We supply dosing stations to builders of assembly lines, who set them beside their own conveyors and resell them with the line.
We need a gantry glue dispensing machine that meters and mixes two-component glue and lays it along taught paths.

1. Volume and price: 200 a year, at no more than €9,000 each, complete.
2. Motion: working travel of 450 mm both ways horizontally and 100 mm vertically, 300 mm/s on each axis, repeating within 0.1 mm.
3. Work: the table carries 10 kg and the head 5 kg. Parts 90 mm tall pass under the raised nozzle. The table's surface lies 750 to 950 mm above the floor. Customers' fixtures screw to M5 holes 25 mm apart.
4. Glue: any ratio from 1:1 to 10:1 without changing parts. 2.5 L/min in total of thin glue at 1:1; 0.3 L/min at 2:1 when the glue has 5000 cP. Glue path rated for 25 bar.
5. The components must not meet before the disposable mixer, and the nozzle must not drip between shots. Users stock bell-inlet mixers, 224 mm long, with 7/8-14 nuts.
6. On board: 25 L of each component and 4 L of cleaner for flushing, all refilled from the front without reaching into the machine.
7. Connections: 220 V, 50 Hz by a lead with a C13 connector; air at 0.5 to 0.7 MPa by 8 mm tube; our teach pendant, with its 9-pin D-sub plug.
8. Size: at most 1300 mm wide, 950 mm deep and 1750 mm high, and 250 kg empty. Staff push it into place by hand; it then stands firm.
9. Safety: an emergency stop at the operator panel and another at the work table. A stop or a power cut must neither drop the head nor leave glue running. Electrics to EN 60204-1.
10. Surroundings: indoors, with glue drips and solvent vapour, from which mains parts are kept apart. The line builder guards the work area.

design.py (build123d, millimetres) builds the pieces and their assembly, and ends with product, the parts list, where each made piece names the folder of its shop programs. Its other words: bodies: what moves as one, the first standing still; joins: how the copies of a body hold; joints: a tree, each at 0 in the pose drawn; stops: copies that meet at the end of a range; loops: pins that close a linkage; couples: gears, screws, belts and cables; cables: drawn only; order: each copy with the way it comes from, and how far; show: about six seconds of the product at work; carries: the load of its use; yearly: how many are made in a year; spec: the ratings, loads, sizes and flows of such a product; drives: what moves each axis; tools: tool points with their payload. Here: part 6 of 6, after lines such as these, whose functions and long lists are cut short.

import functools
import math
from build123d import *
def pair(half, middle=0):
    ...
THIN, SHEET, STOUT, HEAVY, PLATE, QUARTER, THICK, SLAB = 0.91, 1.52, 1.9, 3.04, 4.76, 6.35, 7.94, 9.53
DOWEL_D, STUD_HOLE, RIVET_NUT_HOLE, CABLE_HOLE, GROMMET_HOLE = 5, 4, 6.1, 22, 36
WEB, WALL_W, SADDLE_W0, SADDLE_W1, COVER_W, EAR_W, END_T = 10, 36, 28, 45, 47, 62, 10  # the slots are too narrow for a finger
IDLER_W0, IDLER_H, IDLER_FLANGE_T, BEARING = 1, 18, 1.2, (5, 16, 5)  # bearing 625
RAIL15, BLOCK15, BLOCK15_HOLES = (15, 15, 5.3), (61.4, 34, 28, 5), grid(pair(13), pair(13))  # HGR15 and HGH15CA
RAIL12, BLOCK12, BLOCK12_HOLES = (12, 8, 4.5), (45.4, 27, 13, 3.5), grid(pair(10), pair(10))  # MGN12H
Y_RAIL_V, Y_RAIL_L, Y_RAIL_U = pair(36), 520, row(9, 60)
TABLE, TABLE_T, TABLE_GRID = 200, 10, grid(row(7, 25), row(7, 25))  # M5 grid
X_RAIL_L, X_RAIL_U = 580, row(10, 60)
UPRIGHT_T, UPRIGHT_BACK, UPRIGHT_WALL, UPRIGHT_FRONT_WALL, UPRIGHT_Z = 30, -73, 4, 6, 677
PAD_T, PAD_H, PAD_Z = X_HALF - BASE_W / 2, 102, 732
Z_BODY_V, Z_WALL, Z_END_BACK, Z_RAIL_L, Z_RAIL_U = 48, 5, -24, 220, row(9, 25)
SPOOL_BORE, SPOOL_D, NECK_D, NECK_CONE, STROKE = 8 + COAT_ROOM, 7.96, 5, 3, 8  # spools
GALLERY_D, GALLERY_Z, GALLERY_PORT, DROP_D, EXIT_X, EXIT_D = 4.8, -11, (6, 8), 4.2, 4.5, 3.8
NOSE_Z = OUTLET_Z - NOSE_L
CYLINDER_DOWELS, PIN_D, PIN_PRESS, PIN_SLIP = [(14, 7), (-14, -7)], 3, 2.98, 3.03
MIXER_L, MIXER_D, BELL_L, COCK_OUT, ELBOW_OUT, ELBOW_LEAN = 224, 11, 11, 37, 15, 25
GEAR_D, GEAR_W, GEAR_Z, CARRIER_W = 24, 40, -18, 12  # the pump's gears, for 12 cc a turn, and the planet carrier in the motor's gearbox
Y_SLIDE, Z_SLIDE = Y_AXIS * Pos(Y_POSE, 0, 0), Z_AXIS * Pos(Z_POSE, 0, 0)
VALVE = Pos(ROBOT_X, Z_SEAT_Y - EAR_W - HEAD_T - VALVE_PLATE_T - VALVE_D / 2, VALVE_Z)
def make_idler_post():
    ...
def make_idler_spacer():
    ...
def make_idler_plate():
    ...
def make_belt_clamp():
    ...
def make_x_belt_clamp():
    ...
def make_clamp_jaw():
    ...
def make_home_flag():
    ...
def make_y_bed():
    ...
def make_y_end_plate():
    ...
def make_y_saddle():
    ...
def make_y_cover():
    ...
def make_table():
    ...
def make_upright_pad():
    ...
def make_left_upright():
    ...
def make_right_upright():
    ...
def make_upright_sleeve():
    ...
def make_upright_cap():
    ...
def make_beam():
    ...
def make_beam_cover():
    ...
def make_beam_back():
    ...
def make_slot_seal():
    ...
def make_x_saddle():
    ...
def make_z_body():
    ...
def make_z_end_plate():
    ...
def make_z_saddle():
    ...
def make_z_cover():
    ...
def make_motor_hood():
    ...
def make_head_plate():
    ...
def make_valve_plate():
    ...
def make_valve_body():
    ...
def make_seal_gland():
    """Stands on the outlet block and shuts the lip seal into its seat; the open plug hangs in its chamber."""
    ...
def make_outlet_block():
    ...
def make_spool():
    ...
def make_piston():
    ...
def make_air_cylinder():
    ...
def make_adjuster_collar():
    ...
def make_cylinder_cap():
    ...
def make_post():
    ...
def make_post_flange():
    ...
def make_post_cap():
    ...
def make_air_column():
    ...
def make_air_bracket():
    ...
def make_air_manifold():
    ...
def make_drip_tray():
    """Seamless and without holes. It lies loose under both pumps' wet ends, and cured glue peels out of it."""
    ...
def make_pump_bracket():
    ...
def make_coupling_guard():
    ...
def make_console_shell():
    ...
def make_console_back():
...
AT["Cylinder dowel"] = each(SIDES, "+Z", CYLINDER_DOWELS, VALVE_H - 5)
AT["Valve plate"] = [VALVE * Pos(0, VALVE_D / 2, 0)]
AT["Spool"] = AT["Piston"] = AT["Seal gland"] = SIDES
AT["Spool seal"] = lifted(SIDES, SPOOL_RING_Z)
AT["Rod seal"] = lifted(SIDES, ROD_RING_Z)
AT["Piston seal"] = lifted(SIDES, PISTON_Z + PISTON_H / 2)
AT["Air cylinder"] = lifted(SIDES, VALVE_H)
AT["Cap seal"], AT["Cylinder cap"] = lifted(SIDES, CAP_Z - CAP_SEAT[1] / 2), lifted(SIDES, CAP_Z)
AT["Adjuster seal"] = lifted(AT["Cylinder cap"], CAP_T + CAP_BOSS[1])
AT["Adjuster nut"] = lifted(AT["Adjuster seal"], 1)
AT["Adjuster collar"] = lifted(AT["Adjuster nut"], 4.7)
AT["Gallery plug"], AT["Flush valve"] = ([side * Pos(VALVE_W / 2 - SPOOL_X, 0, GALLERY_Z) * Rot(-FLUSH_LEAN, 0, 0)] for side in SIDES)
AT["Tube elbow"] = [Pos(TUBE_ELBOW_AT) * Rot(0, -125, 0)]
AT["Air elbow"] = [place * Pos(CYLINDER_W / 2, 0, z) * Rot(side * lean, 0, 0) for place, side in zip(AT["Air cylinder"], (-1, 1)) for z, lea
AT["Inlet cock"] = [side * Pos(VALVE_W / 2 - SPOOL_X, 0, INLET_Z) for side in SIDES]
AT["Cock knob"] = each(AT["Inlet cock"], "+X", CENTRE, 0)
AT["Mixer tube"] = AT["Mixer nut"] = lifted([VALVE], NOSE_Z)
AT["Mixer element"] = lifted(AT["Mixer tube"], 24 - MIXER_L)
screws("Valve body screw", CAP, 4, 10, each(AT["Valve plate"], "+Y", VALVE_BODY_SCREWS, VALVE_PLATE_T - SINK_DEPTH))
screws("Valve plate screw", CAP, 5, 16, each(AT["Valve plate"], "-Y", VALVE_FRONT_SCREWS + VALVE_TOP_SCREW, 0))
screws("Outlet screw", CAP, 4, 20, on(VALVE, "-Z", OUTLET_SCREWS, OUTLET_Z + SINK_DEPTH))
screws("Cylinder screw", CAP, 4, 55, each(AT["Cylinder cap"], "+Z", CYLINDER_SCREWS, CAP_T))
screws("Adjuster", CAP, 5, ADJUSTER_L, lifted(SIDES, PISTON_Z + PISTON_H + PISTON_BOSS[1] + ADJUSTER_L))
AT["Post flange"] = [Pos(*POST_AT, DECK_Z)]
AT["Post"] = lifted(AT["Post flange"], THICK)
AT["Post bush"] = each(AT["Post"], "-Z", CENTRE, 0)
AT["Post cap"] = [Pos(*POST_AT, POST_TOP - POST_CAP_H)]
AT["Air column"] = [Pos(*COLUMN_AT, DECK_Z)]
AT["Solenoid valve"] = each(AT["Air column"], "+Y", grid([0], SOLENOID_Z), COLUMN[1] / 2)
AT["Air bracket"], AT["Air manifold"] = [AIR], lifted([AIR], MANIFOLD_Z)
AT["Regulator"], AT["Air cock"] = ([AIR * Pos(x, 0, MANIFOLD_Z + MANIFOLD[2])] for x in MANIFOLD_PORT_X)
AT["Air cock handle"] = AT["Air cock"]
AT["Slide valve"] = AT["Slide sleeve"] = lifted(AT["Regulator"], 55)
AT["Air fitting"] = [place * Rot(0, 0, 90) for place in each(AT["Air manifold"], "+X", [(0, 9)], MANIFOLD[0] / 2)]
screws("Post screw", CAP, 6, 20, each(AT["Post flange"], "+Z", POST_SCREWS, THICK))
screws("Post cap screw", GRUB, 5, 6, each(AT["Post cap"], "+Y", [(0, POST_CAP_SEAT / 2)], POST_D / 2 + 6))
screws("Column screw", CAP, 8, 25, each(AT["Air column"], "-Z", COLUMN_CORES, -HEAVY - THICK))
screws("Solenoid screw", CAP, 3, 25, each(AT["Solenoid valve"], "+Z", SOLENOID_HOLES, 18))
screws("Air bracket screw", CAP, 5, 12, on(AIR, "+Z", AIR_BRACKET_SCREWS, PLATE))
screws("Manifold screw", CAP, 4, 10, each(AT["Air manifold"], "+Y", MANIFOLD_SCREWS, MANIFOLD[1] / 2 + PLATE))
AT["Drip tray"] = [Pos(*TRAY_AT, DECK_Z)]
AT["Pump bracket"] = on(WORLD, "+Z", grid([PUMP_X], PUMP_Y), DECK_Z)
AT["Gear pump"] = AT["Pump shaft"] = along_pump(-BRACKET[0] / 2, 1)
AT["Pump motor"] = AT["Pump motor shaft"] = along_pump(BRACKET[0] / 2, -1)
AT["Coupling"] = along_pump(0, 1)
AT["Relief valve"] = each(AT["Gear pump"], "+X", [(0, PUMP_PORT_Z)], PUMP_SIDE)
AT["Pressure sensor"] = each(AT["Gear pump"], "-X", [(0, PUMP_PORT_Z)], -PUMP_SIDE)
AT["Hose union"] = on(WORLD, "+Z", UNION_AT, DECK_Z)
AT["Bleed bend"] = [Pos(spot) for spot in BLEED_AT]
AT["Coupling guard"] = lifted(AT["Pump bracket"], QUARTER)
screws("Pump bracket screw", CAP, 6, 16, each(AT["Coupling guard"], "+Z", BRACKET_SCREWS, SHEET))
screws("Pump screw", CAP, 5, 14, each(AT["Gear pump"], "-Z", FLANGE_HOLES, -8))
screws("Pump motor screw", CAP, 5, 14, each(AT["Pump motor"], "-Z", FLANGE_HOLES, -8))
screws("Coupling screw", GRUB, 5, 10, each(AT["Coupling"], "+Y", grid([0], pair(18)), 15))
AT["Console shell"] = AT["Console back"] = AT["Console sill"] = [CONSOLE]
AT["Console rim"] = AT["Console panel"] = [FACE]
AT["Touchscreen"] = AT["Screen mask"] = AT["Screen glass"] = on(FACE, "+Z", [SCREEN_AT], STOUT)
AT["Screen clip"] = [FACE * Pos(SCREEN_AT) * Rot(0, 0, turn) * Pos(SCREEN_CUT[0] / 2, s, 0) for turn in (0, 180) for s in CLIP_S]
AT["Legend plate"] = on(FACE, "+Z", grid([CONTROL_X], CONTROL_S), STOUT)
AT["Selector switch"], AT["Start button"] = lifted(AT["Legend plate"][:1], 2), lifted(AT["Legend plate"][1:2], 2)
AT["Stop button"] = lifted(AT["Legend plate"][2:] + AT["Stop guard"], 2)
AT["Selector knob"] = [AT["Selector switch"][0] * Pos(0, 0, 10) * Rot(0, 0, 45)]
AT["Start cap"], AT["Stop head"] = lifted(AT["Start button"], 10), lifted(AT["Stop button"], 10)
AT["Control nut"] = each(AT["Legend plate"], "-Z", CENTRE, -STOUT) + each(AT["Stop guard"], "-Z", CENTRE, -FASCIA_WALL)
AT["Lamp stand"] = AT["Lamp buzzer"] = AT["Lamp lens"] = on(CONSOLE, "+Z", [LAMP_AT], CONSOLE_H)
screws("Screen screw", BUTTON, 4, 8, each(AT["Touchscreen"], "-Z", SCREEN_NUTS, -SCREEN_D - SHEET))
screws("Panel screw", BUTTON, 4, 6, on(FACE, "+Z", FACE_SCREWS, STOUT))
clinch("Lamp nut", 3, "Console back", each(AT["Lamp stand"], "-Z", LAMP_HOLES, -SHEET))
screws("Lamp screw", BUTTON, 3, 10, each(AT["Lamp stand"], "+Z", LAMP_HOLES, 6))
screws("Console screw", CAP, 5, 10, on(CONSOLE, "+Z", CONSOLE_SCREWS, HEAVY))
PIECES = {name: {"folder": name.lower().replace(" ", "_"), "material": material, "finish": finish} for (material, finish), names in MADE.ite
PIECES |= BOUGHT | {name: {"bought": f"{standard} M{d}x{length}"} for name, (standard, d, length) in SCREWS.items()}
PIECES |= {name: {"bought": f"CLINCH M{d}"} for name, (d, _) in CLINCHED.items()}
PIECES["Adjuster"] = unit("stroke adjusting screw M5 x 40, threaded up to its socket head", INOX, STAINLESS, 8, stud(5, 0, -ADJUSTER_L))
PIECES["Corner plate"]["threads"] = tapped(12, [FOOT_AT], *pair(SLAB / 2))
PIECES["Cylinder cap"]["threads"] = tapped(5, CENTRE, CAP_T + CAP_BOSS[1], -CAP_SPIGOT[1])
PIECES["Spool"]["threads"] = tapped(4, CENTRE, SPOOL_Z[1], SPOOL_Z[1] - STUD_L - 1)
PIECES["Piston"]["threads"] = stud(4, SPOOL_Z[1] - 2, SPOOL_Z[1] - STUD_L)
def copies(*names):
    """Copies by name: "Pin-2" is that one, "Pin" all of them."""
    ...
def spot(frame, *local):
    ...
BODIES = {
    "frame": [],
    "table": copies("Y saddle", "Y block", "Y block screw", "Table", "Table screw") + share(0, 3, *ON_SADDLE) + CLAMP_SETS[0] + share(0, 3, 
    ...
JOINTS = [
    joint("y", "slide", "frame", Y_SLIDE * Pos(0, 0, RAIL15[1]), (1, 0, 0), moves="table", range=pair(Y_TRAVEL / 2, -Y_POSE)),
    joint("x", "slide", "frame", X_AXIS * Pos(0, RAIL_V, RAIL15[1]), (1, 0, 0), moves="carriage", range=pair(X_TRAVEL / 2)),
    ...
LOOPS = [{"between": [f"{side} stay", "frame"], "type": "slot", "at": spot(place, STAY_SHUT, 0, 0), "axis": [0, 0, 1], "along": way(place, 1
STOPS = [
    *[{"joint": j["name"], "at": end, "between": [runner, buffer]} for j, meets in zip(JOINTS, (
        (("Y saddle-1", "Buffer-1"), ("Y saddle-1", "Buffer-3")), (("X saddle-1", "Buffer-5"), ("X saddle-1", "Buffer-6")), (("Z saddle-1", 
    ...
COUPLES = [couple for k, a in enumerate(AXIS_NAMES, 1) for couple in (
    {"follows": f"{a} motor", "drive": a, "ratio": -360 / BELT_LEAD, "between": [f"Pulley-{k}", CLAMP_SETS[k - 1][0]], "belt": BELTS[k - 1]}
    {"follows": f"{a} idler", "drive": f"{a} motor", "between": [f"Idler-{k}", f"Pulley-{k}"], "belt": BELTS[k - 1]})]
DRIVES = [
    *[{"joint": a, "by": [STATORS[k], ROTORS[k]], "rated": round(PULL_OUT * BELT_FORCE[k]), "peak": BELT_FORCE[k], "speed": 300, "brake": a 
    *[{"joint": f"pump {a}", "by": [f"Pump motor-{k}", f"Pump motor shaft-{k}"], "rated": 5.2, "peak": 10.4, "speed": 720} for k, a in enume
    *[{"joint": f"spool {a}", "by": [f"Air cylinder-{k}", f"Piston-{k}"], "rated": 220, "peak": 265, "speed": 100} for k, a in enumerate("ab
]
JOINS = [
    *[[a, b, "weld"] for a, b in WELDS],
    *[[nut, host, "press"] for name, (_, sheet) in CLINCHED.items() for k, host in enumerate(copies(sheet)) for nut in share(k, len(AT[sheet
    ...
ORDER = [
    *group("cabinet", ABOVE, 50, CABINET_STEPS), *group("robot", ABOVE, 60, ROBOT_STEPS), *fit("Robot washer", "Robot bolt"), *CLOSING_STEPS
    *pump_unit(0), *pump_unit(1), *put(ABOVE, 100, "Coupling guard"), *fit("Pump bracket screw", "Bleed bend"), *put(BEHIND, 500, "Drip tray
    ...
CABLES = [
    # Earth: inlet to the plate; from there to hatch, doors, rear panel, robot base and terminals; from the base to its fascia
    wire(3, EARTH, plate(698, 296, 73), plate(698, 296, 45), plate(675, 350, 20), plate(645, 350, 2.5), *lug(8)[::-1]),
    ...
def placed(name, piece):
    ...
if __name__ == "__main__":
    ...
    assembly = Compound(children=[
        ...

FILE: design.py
        *placed("Idler", make_idler()),  # Idler

        *placed("Bearing inner", make_ring(BEARING[0], 8.5, BEARING[2])),  # Bearing inner
        *placed("Bearing outer", make_ring(8.6, *BEARING[1:])),  # Bearing outer
        *placed("Idler spacer", make_idler_spacer()),  # Idler spacer
        *placed("Idler post", make_idler_post()),  # Idler post
        *placed("Idler plate", make_idler_plate()),  # Idler plate
        *placed("Belt clamp", make_belt_clamp()),  # Belt clamp
        AT["X belt clamp"][0] * make_x_belt_clamp(),  # X belt clamp-1
        *placed("Clamp jaw", make_clamp_jaw()),  # Clamp jaw
        *placed("Home flag", make_home_flag()),  # Home flag
        *placed("Home switch", make_home_switch()),  # Home switch
        *placed("Buffer", make_buffer()),  # Buffer
        *placed("Motor screw", make_screw(*SCREWS["Motor screw"])),  # Motor screw
        *placed("Pulley screw", make_screw(*SCREWS["Pulley screw"])),  # Pulley screw
        *placed("Idler axle", make_screw(*SCREWS["Idler axle"])),  # Idler axle
        *placed("Idler plate screw", make_screw(*SCREWS["Idler plate screw"])),  # Idler plate screw
        *placed("Tension screw", make_screw(*SCREWS["Tension screw"])),  # Tension screw
        AT["X tension screw"][0] * make_screw(*SCREWS["X tension screw"]),  # X tension screw-1
        *placed("Jaw screw", make_screw(*SCREWS["Jaw screw"])),  # Jaw screw
        *placed("X clamp screw", make_screw(*SCREWS["X clamp screw"])),  # X clamp screw
        *placed("Clamp screw", make_screw(*SCREWS["Clamp screw"])),  # Clamp screw
        *placed("Flag screw", make_screw(*SCREWS["Flag screw"])),  # Flag screw
        *placed("Switch screw", make_screw(*SCREWS["Switch screw"])),  # Switch screw
        *placed("Buffer screw", make_screw(*SCREWS["Buffer screw"])),  # Buffer screw
        *placed("X buffer screw", make_screw(*SCREWS["X buffer screw"])),  # X buffer screw
        *placed("Y rail", make_rail(RAIL15, Y_RAIL_L, Y_RAIL_U, 4)),  # Y rail
        AT["X rail"][0] * make_rail(RAIL15, X_RAIL_L, X_RAIL_U, 4),  # X rail-1
        AT["Z rail"][0] * make_rail(RAIL12, Z_RAIL_L, Z_RAIL_U, 3),  # Z rail-1
        *placed("Y block", make_guide_block(BLOCK15, RAIL15, BLOCK15_HOLES, 4)),  # Y block
        *placed("X block", make_guide_block(BLOCK15, RAIL15, BLOCK15_HOLES, 4)),  # X block
        *placed("Z block", make_guide_block(BLOCK12, RAIL12, BLOCK12_HOLES, 3)),  # Z block
        *placed("Y rail screw", make_screw(*SCREWS["Y rail screw"])),  # Y rail screw
        *placed("X rail screw", make_screw(*SCREWS["X rail screw"])),  # X rail screw
        *placed("Z rail screw", make_screw(*SCREWS["Z rail screw"])),  # Z rail screw
        *placed("Y block screw", make_screw(*SCREWS["Y block screw"])),  # Y block screw
        *placed("X block screw", make_screw(*SCREWS["X block screw"])),  # X block screw
        *placed("Z block screw", make_screw(*SCREWS["Z block screw"])),  # Z block screw
        AT["Y bed"][0] * make_y_bed(),  # Y bed-1
        AT["Y saddle"][0] * make_y_saddle(),  # Y saddle-1
        *placed("Y end plate", make_y_end_plate()),  # Y end plate
        AT["Y cover"][0] * make_y_cover(),  # Y cover-1
        AT["Table"][0] * make_table(),  # Table-1
        *placed("Saddle dowel", make_dowel(16)),  # Saddle dowel
        *placed("Y end screw", make_screw(*SCREWS["Y end screw"])),  # Y end screw
        *placed("Y foot screw", make_screw(*SCREWS["Y foot screw"])),  # Y foot screw
        *placed("Y cover screw", make_screw(*SCREWS["Y cover screw"])),  # Y cover screw
        *placed("Table screw", make_screw(*SCREWS["Table screw"])),  # Table screw
        *placed("Upright pad", make_upright_pad()),  # Upright pad
        *placed("Pad dowel", make_dowel(28)),  # Pad dowel
        AT["Left upright"][0] * make_left_upright(),  # Left upright-1
        AT["Right upright"][0] * make_right_upright(),  # Right upright-1
        *placed("Pad bush", make_grommet(CABLE_HOLE, UPRIGHT_WALL + PAD_T + SLAB)),  # Pad bush
        *placed("Upright grommet", make_grommet(CABLE_HOLE, UPRIGHT_WALL)),  # Upright grommet
        *placed("Upright sleeve", make_upright_sleeve()),  # Upright sleeve
        *placed("Upright cap", make_upright_cap()),  # Upright cap
        AT["Pendant hook"][0] * make_pendant_hook(),  # Pendant hook-1
        AT["Beam"][0] * make_beam(),  # Beam-1
        AT["X saddle"][0] * make_x_saddle(),  # X saddle-1
        AT["Beam cover"][0] * make_beam_cover(),  # Beam cover-1
        AT["Beam back"][0] * make_beam_back(),  # Beam back-1
        *placed("Slot seal", make_slot_seal()),  # Slot seal
        AT["Chain foot"][0] * make_chain_foot(),  # Chain foot-1
        AT["Chain head"][0] * make_chain_head(),  # Chain head-1
        *placed("Chain link", make_chain_link()),  # Chain link
        *placed("Upright bolt", make_screw(*SCREWS["Upright bolt"])),  # Upright bolt
        *placed("Beam screw", make_screw(*SCREWS["Beam screw"])),  # Beam screw
        *placed("Upright cap screw", make_screw(*SCREWS["Upright cap screw"])),  # Upright cap screw
        *placed("Beam cover screw", make_screw(*SCREWS["Beam cover screw"])),  # Beam cover screw
        *placed("Beam back screw", make_screw(*SCREWS["Beam back screw"])),  # Beam back screw
        *placed("Chain screw", make_screw(*SCREWS["Chain screw"])),  # Chain screw
        AT["Z body"][0] * make_z_body(),  # Z body-1
        AT["Z saddle"][0] * make_z_saddle(),  # Z saddle-1
        *placed("Z end plate", make_z_end_plate()),  # Z end plate
        AT["Z cover"][0] * make_z_cover(),  # Z cover-1
        AT["Motor hood"][0] * make_motor_hood(),  # Motor hood-1
        AT["Head plate"][0] * make_head_plate(),  # Head plate-1
        *placed("Z body screw", make_screw(*SCREWS["Z body screw"])),  # Z body screw
        *placed("Z end screw", make_screw(*SCREWS["Z end screw"])),  # Z end screw
        *placed("Z cover screw", make_screw(*SCREWS["Z cover screw"])),  # Z cover screw
        *placed("Hood nut", make_clinch_nut(3)),  # Hood nut
        *placed("Hood screw", make_screw(*SCREWS["Hood screw"])),  # Hood screw
        *placed("Head screw", make_screw(*SCREWS["Head screw"])),  # Head screw
        AT["Valve body"][0] * make_valve_body(),  # Valve body-1
        AT["Outlet block"][0] * make_outlet_block(),  # Outlet block-1
        *placed("Outlet seal", make_o_ring(16, 2)),  # Outlet seal
        *placed("Lip seal", make_lip_seal()),  # Lip seal
        *placed("Seal gland", make_seal_gland()),  # Seal gland
        AT["Gallery plug"][0] * make_gallery_plug(),  # Gallery plug-1
        AT["Flush valve"][0] * make_flush_valve(),  # Flush valve-1
        AT["Tube elbow"][0] * make_tube_elbow(),  # Tube elbow-1
        *placed("Valve dowel", make_dowel(24)),  # Valve dowel
        *placed("Cylinder dowel", make_dowel(10, PIN_D)),  # Cylinder dowel
        AT["Valve plate"][0] * make_valve_plate(),  # Valve plate-1
        *placed("Spool", make_spool()),  # Spool
        *placed("Piston", make_piston()),  # Piston
        *placed("Spool seal", make_o_ring(5.5, 1.5)),  # Spool seal
        *placed("Rod seal", make_o_ring(7.5, 1.5)),  # Rod seal
        *placed("Piston seal", make_o_ring(21, 2)),  # Piston seal
        *placed("Air cylinder", make_air_cylinder()),  # Air cylinder
        *placed("Cap seal", make_o_ring(26, 1.5)),  # Cap seal
        *placed("Cylinder cap", make_cylinder_cap()),  # Cylinder cap
        *placed("Adjuster seal", make_ring(5, 10, 1)),  # Adjuster seal
        *placed("Adjuster nut", make_nut(5, 8, 4.7)),  # Adjuster nut
        *placed("Adjuster collar", make_adjuster_collar()),  # Adjuster collar
        *placed("Air elbow", make_air_elbow()),  # Air elbow
        *placed("Inlet cock", make_inlet_cock()),  # Inlet cock
        *placed("Cock knob", make_cock_knob()),  # Cock knob
        AT["Mixer tube"][0] * make_mixer_tube(),  # Mixer tube-1
        AT["Mixer nut"][0] * make_mixer_nut(),  # Mixer nut-1
        AT["Mixer element"][0] * make_mixer_element(),  # Mixer element-1
        *placed("Valve body screw", make_screw(*SCREWS["Valve body screw"])),  # Valve body screw
        *placed("Valve plate screw", make_screw(*SCREWS["Valve plate screw"])),  # Valve plate screw
        *placed("Outlet screw", make_screw(*SCREWS["Outlet screw"])),  # Outlet screw
        *placed("Cylinder screw", make_screw(*SCREWS["Cylinder screw"])),  # Cylinder screw
        *placed("Adjuster", make_screw(*SCREWS["Adjuster"])),  # Adjuster
        AT["Post flange"][0] * make_post_flange(),  # Post flange-1
        AT["Post"][0] * make_post(),  # Post-1
        AT["Post bush"][0] * make_grommet(GROMMET_HOLE, 2 * THICK + HEAVY),  # Post bush-1
        AT["Post cap"][0] * make_post_cap(),  # Post cap-1
        AT["Air column"][0] * make_air_column(),  # Air column-1
        *placed("Solenoid valve", make_solenoid_valve()),  # Solenoid valve
        AT["Air bracket"][0] * make_air_bracket(),  # Air bracket-1
        AT["Air manifold"][0] * make_air_manifold(),  # Air manifold-1
        AT["Regulator"][0] * make_regulator(),  # Regulator-1
        AT["Air cock"][0] * make_air_cock(),  # Air cock-1
        AT["Air cock handle"][0] * make_air_cock_handle(),  # Air cock handle-1
        AT["Slide valve"][0] * make_slide_valve(),  # Slide valve-1
        AT["Slide sleeve"][0] * make_slide_sleeve(),  # Slide sleeve-1
        AT["Air fitting"][0] * make_air_fitting(),  # Air fitting-1
        *placed("Post screw", make_screw(*SCREWS["Post screw"])),  # Post screw
        AT["Post cap screw"][0] * make_screw(*SCREWS["Post cap screw"]),  # Post cap screw-1
        *placed("Column screw", make_screw(*SCREWS["Column screw"])),  # Column screw
        *placed("Solenoid screw", make_screw(*SCREWS["Solenoid screw"])),  # Solenoid screw
        *placed("Air bracket screw", make_screw(*SCREWS["Air bracket screw"])),  # Air bracket screw
        *placed("Manifold screw", make_screw(*SCREWS["Manifold screw"])),  # Manifold screw
        AT["Drip tray"][0] * make_drip_tray(),  # Drip tray-1
        *placed("Pump bracket", make_pump_bracket()),  # Pump bracket
        *placed("Gear pump", make_gear_pump()),  # Gear pump
        *placed("Pump shaft", make_pump_shaft(GEAR_W)),  # Pump shaft
        *placed("Pump motor", make_pump_motor()),  # Pump motor
        *placed("Pump motor shaft", make_pump_shaft(CARRIER_W)),  # Pump motor shaft
        *placed("Coupling", make_coupling()),  # Coupling
        *placed("Bleed bend", make_bleed_bend()),  # Bleed bend
        *placed("Relief valve", make_relief_valve()),  # Relief valve
        *placed("Pressure sensor", make_pressure_sensor()),  # Pressure sensor
        *placed("Hose union", make_hose_union()),  # Hose union
        *placed("Coupling guard", make_coupling_guard()),  # Coupling guard
        *placed("Pump bracket screw", make_screw(*SCREWS["Pump bracket screw"])),  # Pump bracket screw
        *placed("Pump screw", make_screw(*SCREWS["Pump screw"])),  # Pump screw
        *placed("Pump motor screw", make_screw(*SCREWS["Pump motor screw"])),  # Pump motor screw
        *placed("Coupling screw", make_screw(*SCREWS["Coupling screw"])),  # Coupling screw
        AT["Console shell"][0] * make_console_shell(),  # Console shell-1
        AT["Console back"][0] * make_console_back(),  # Console back-1
        AT["Console sill"][0] * make_console_sill(),  # Console sill-1
        AT["Console rim"][0] * make_console_rim(),  # Console rim-1
        AT["Console panel"][0] * make_console_panel(),  # Console panel-1
        AT["Touchscreen"][0] * make_touchscreen(),  # Touchscreen-1
        AT["Screen mask"][0] * make_screen_mask(),  # Screen mask-1
        AT["Screen glass"][0] * make_screen_glass(),  # Screen glass-1
        *placed("Screen clip", make_screen_clip()),  # Screen clip
        *placed("Legend plate", make_legend_plate()),  # Legend plate
        AT["Selector switch"][0] * make_control_body(),  # Selector switch-1
        AT["Start button"][0] * make_control_body(),  # Start button-1
        *placed("Stop button", make_control_body()),  # Stop button
        AT["Selector knob"][0] * make_selector_knob(),  # Selector knob-1
        AT["Start cap"][0] * make_start_cap(),  # Start cap-1
        *placed("Stop head", make_stop_head()),  # Stop head
        *placed("Control nut", make_nut(22, 27, 5)),  # Control nut
        AT["Lamp stand"][0] * make_lamp_stand(),  # Lamp stand-1
        AT["Lamp buzzer"][0] * make_lamp_buzzer(),  # Lamp buzzer-1
        AT["Lamp lens"][0] * make_lamp_lens(),  # Lamp lens-1
        *placed("Screen screw", make_screw(*SCREWS["Screen screw"])),  # Screen screw
        *placed("Panel screw", make_screw(*SCREWS["Panel screw"])),  # Panel screw
        *placed("Lamp nut", make_clinch_nut(3)),  # Lamp nut
        *placed("Lamp screw", make_screw(*SCREWS["Lamp screw"])),  # Lamp screw
        *placed("Console screw", make_screw(*SCREWS["Console screw"])),  # Console screw
    ])

POUR, SHUT = {"spool a": -STROKE, "spool b": -STROKE}, {"spool a": 0, "spool b": 0}

product = {
    "name": "Two-component gantry glue dispenser",
    "yearly": 200,
    "pieces": PIECES,
    "bodies": BODIES,
    "joins": JOINS,
    "joints": JOINTS,
    "stops": STOPS,
    "loops": LOOPS,
    "couples": COUPLES,
    "drives": DRIVES,
    "tools": [{"on": "Mixer tube-1", "at": spot(VALVE, 0, 0, NOSE_Z - MIXER_L), "payload_kg": 5}, {"on": "Table-1", "at": spot(Y_SLIDE, 0, 0, EAR_W + TABLE_T), "payload_kg": 10}],
    "carries": [{"on": ["Table-1"], "newtons": 100}, {"on": ["Head plate-1"], "newtons": 50}, *[{"on": [tank], "newtons": 350} for tank in copies("Glue tank")]],
    "cables": CABLES,
    "order": ORDER,
    "show": [
        {"move": {"z": 80, "y": -190, "x": -200}, "seconds": 1},
        {"move": {"z": -10, "y": -80, "x": -80}, "seconds": 0.8},
        {"move": POUR, "seconds": 0.2},
        {"move": {"x": 80, "pump a": 70, "pump b": 35}, "seconds": 0.6, "steady": True},
        {"move": {"y": 80, "pump a": 140, "pump b": 70}, "seconds": 0.6, "steady": True},
        {"move": {"x": -80, "pump a": 210, "pump b": 105}, "seconds": 0.6, "steady": True},
        {"move": {"y": -80, "pump a": 280, "pump b": 140}, "seconds": 0.6, "steady": True},
        {"move": {**SHUT, "z": 80}, "seconds": 0.4},
        {"move": {"x": 200, "y": 220}, "seconds": 1.1},
        {"move": {"x": 0, "y": 0, "z": 0}, "seconds": 1},
    ],
    "spec": {
        "grams": 200000,
        "volts": 220,
        "watts": 500,  # motors and controls: the glue cures cold, and nothing is heated
        "hot": {"Mixer tube-1": 40},  # no heater: an estimate of how far the curing glue warms it
        "flows": [{"of": "glue", "bar": 25, "in": spot(cock, COCK_OUT, 0, 54), "out": spot(VALVE, x, 0, NOSE_Z - 3), "open": POUR, "shut": SHUT, "bore": 1.2}
                  for cock, x in zip(AT["Inlet cock"], pair(EXIT_X))],
    },
}
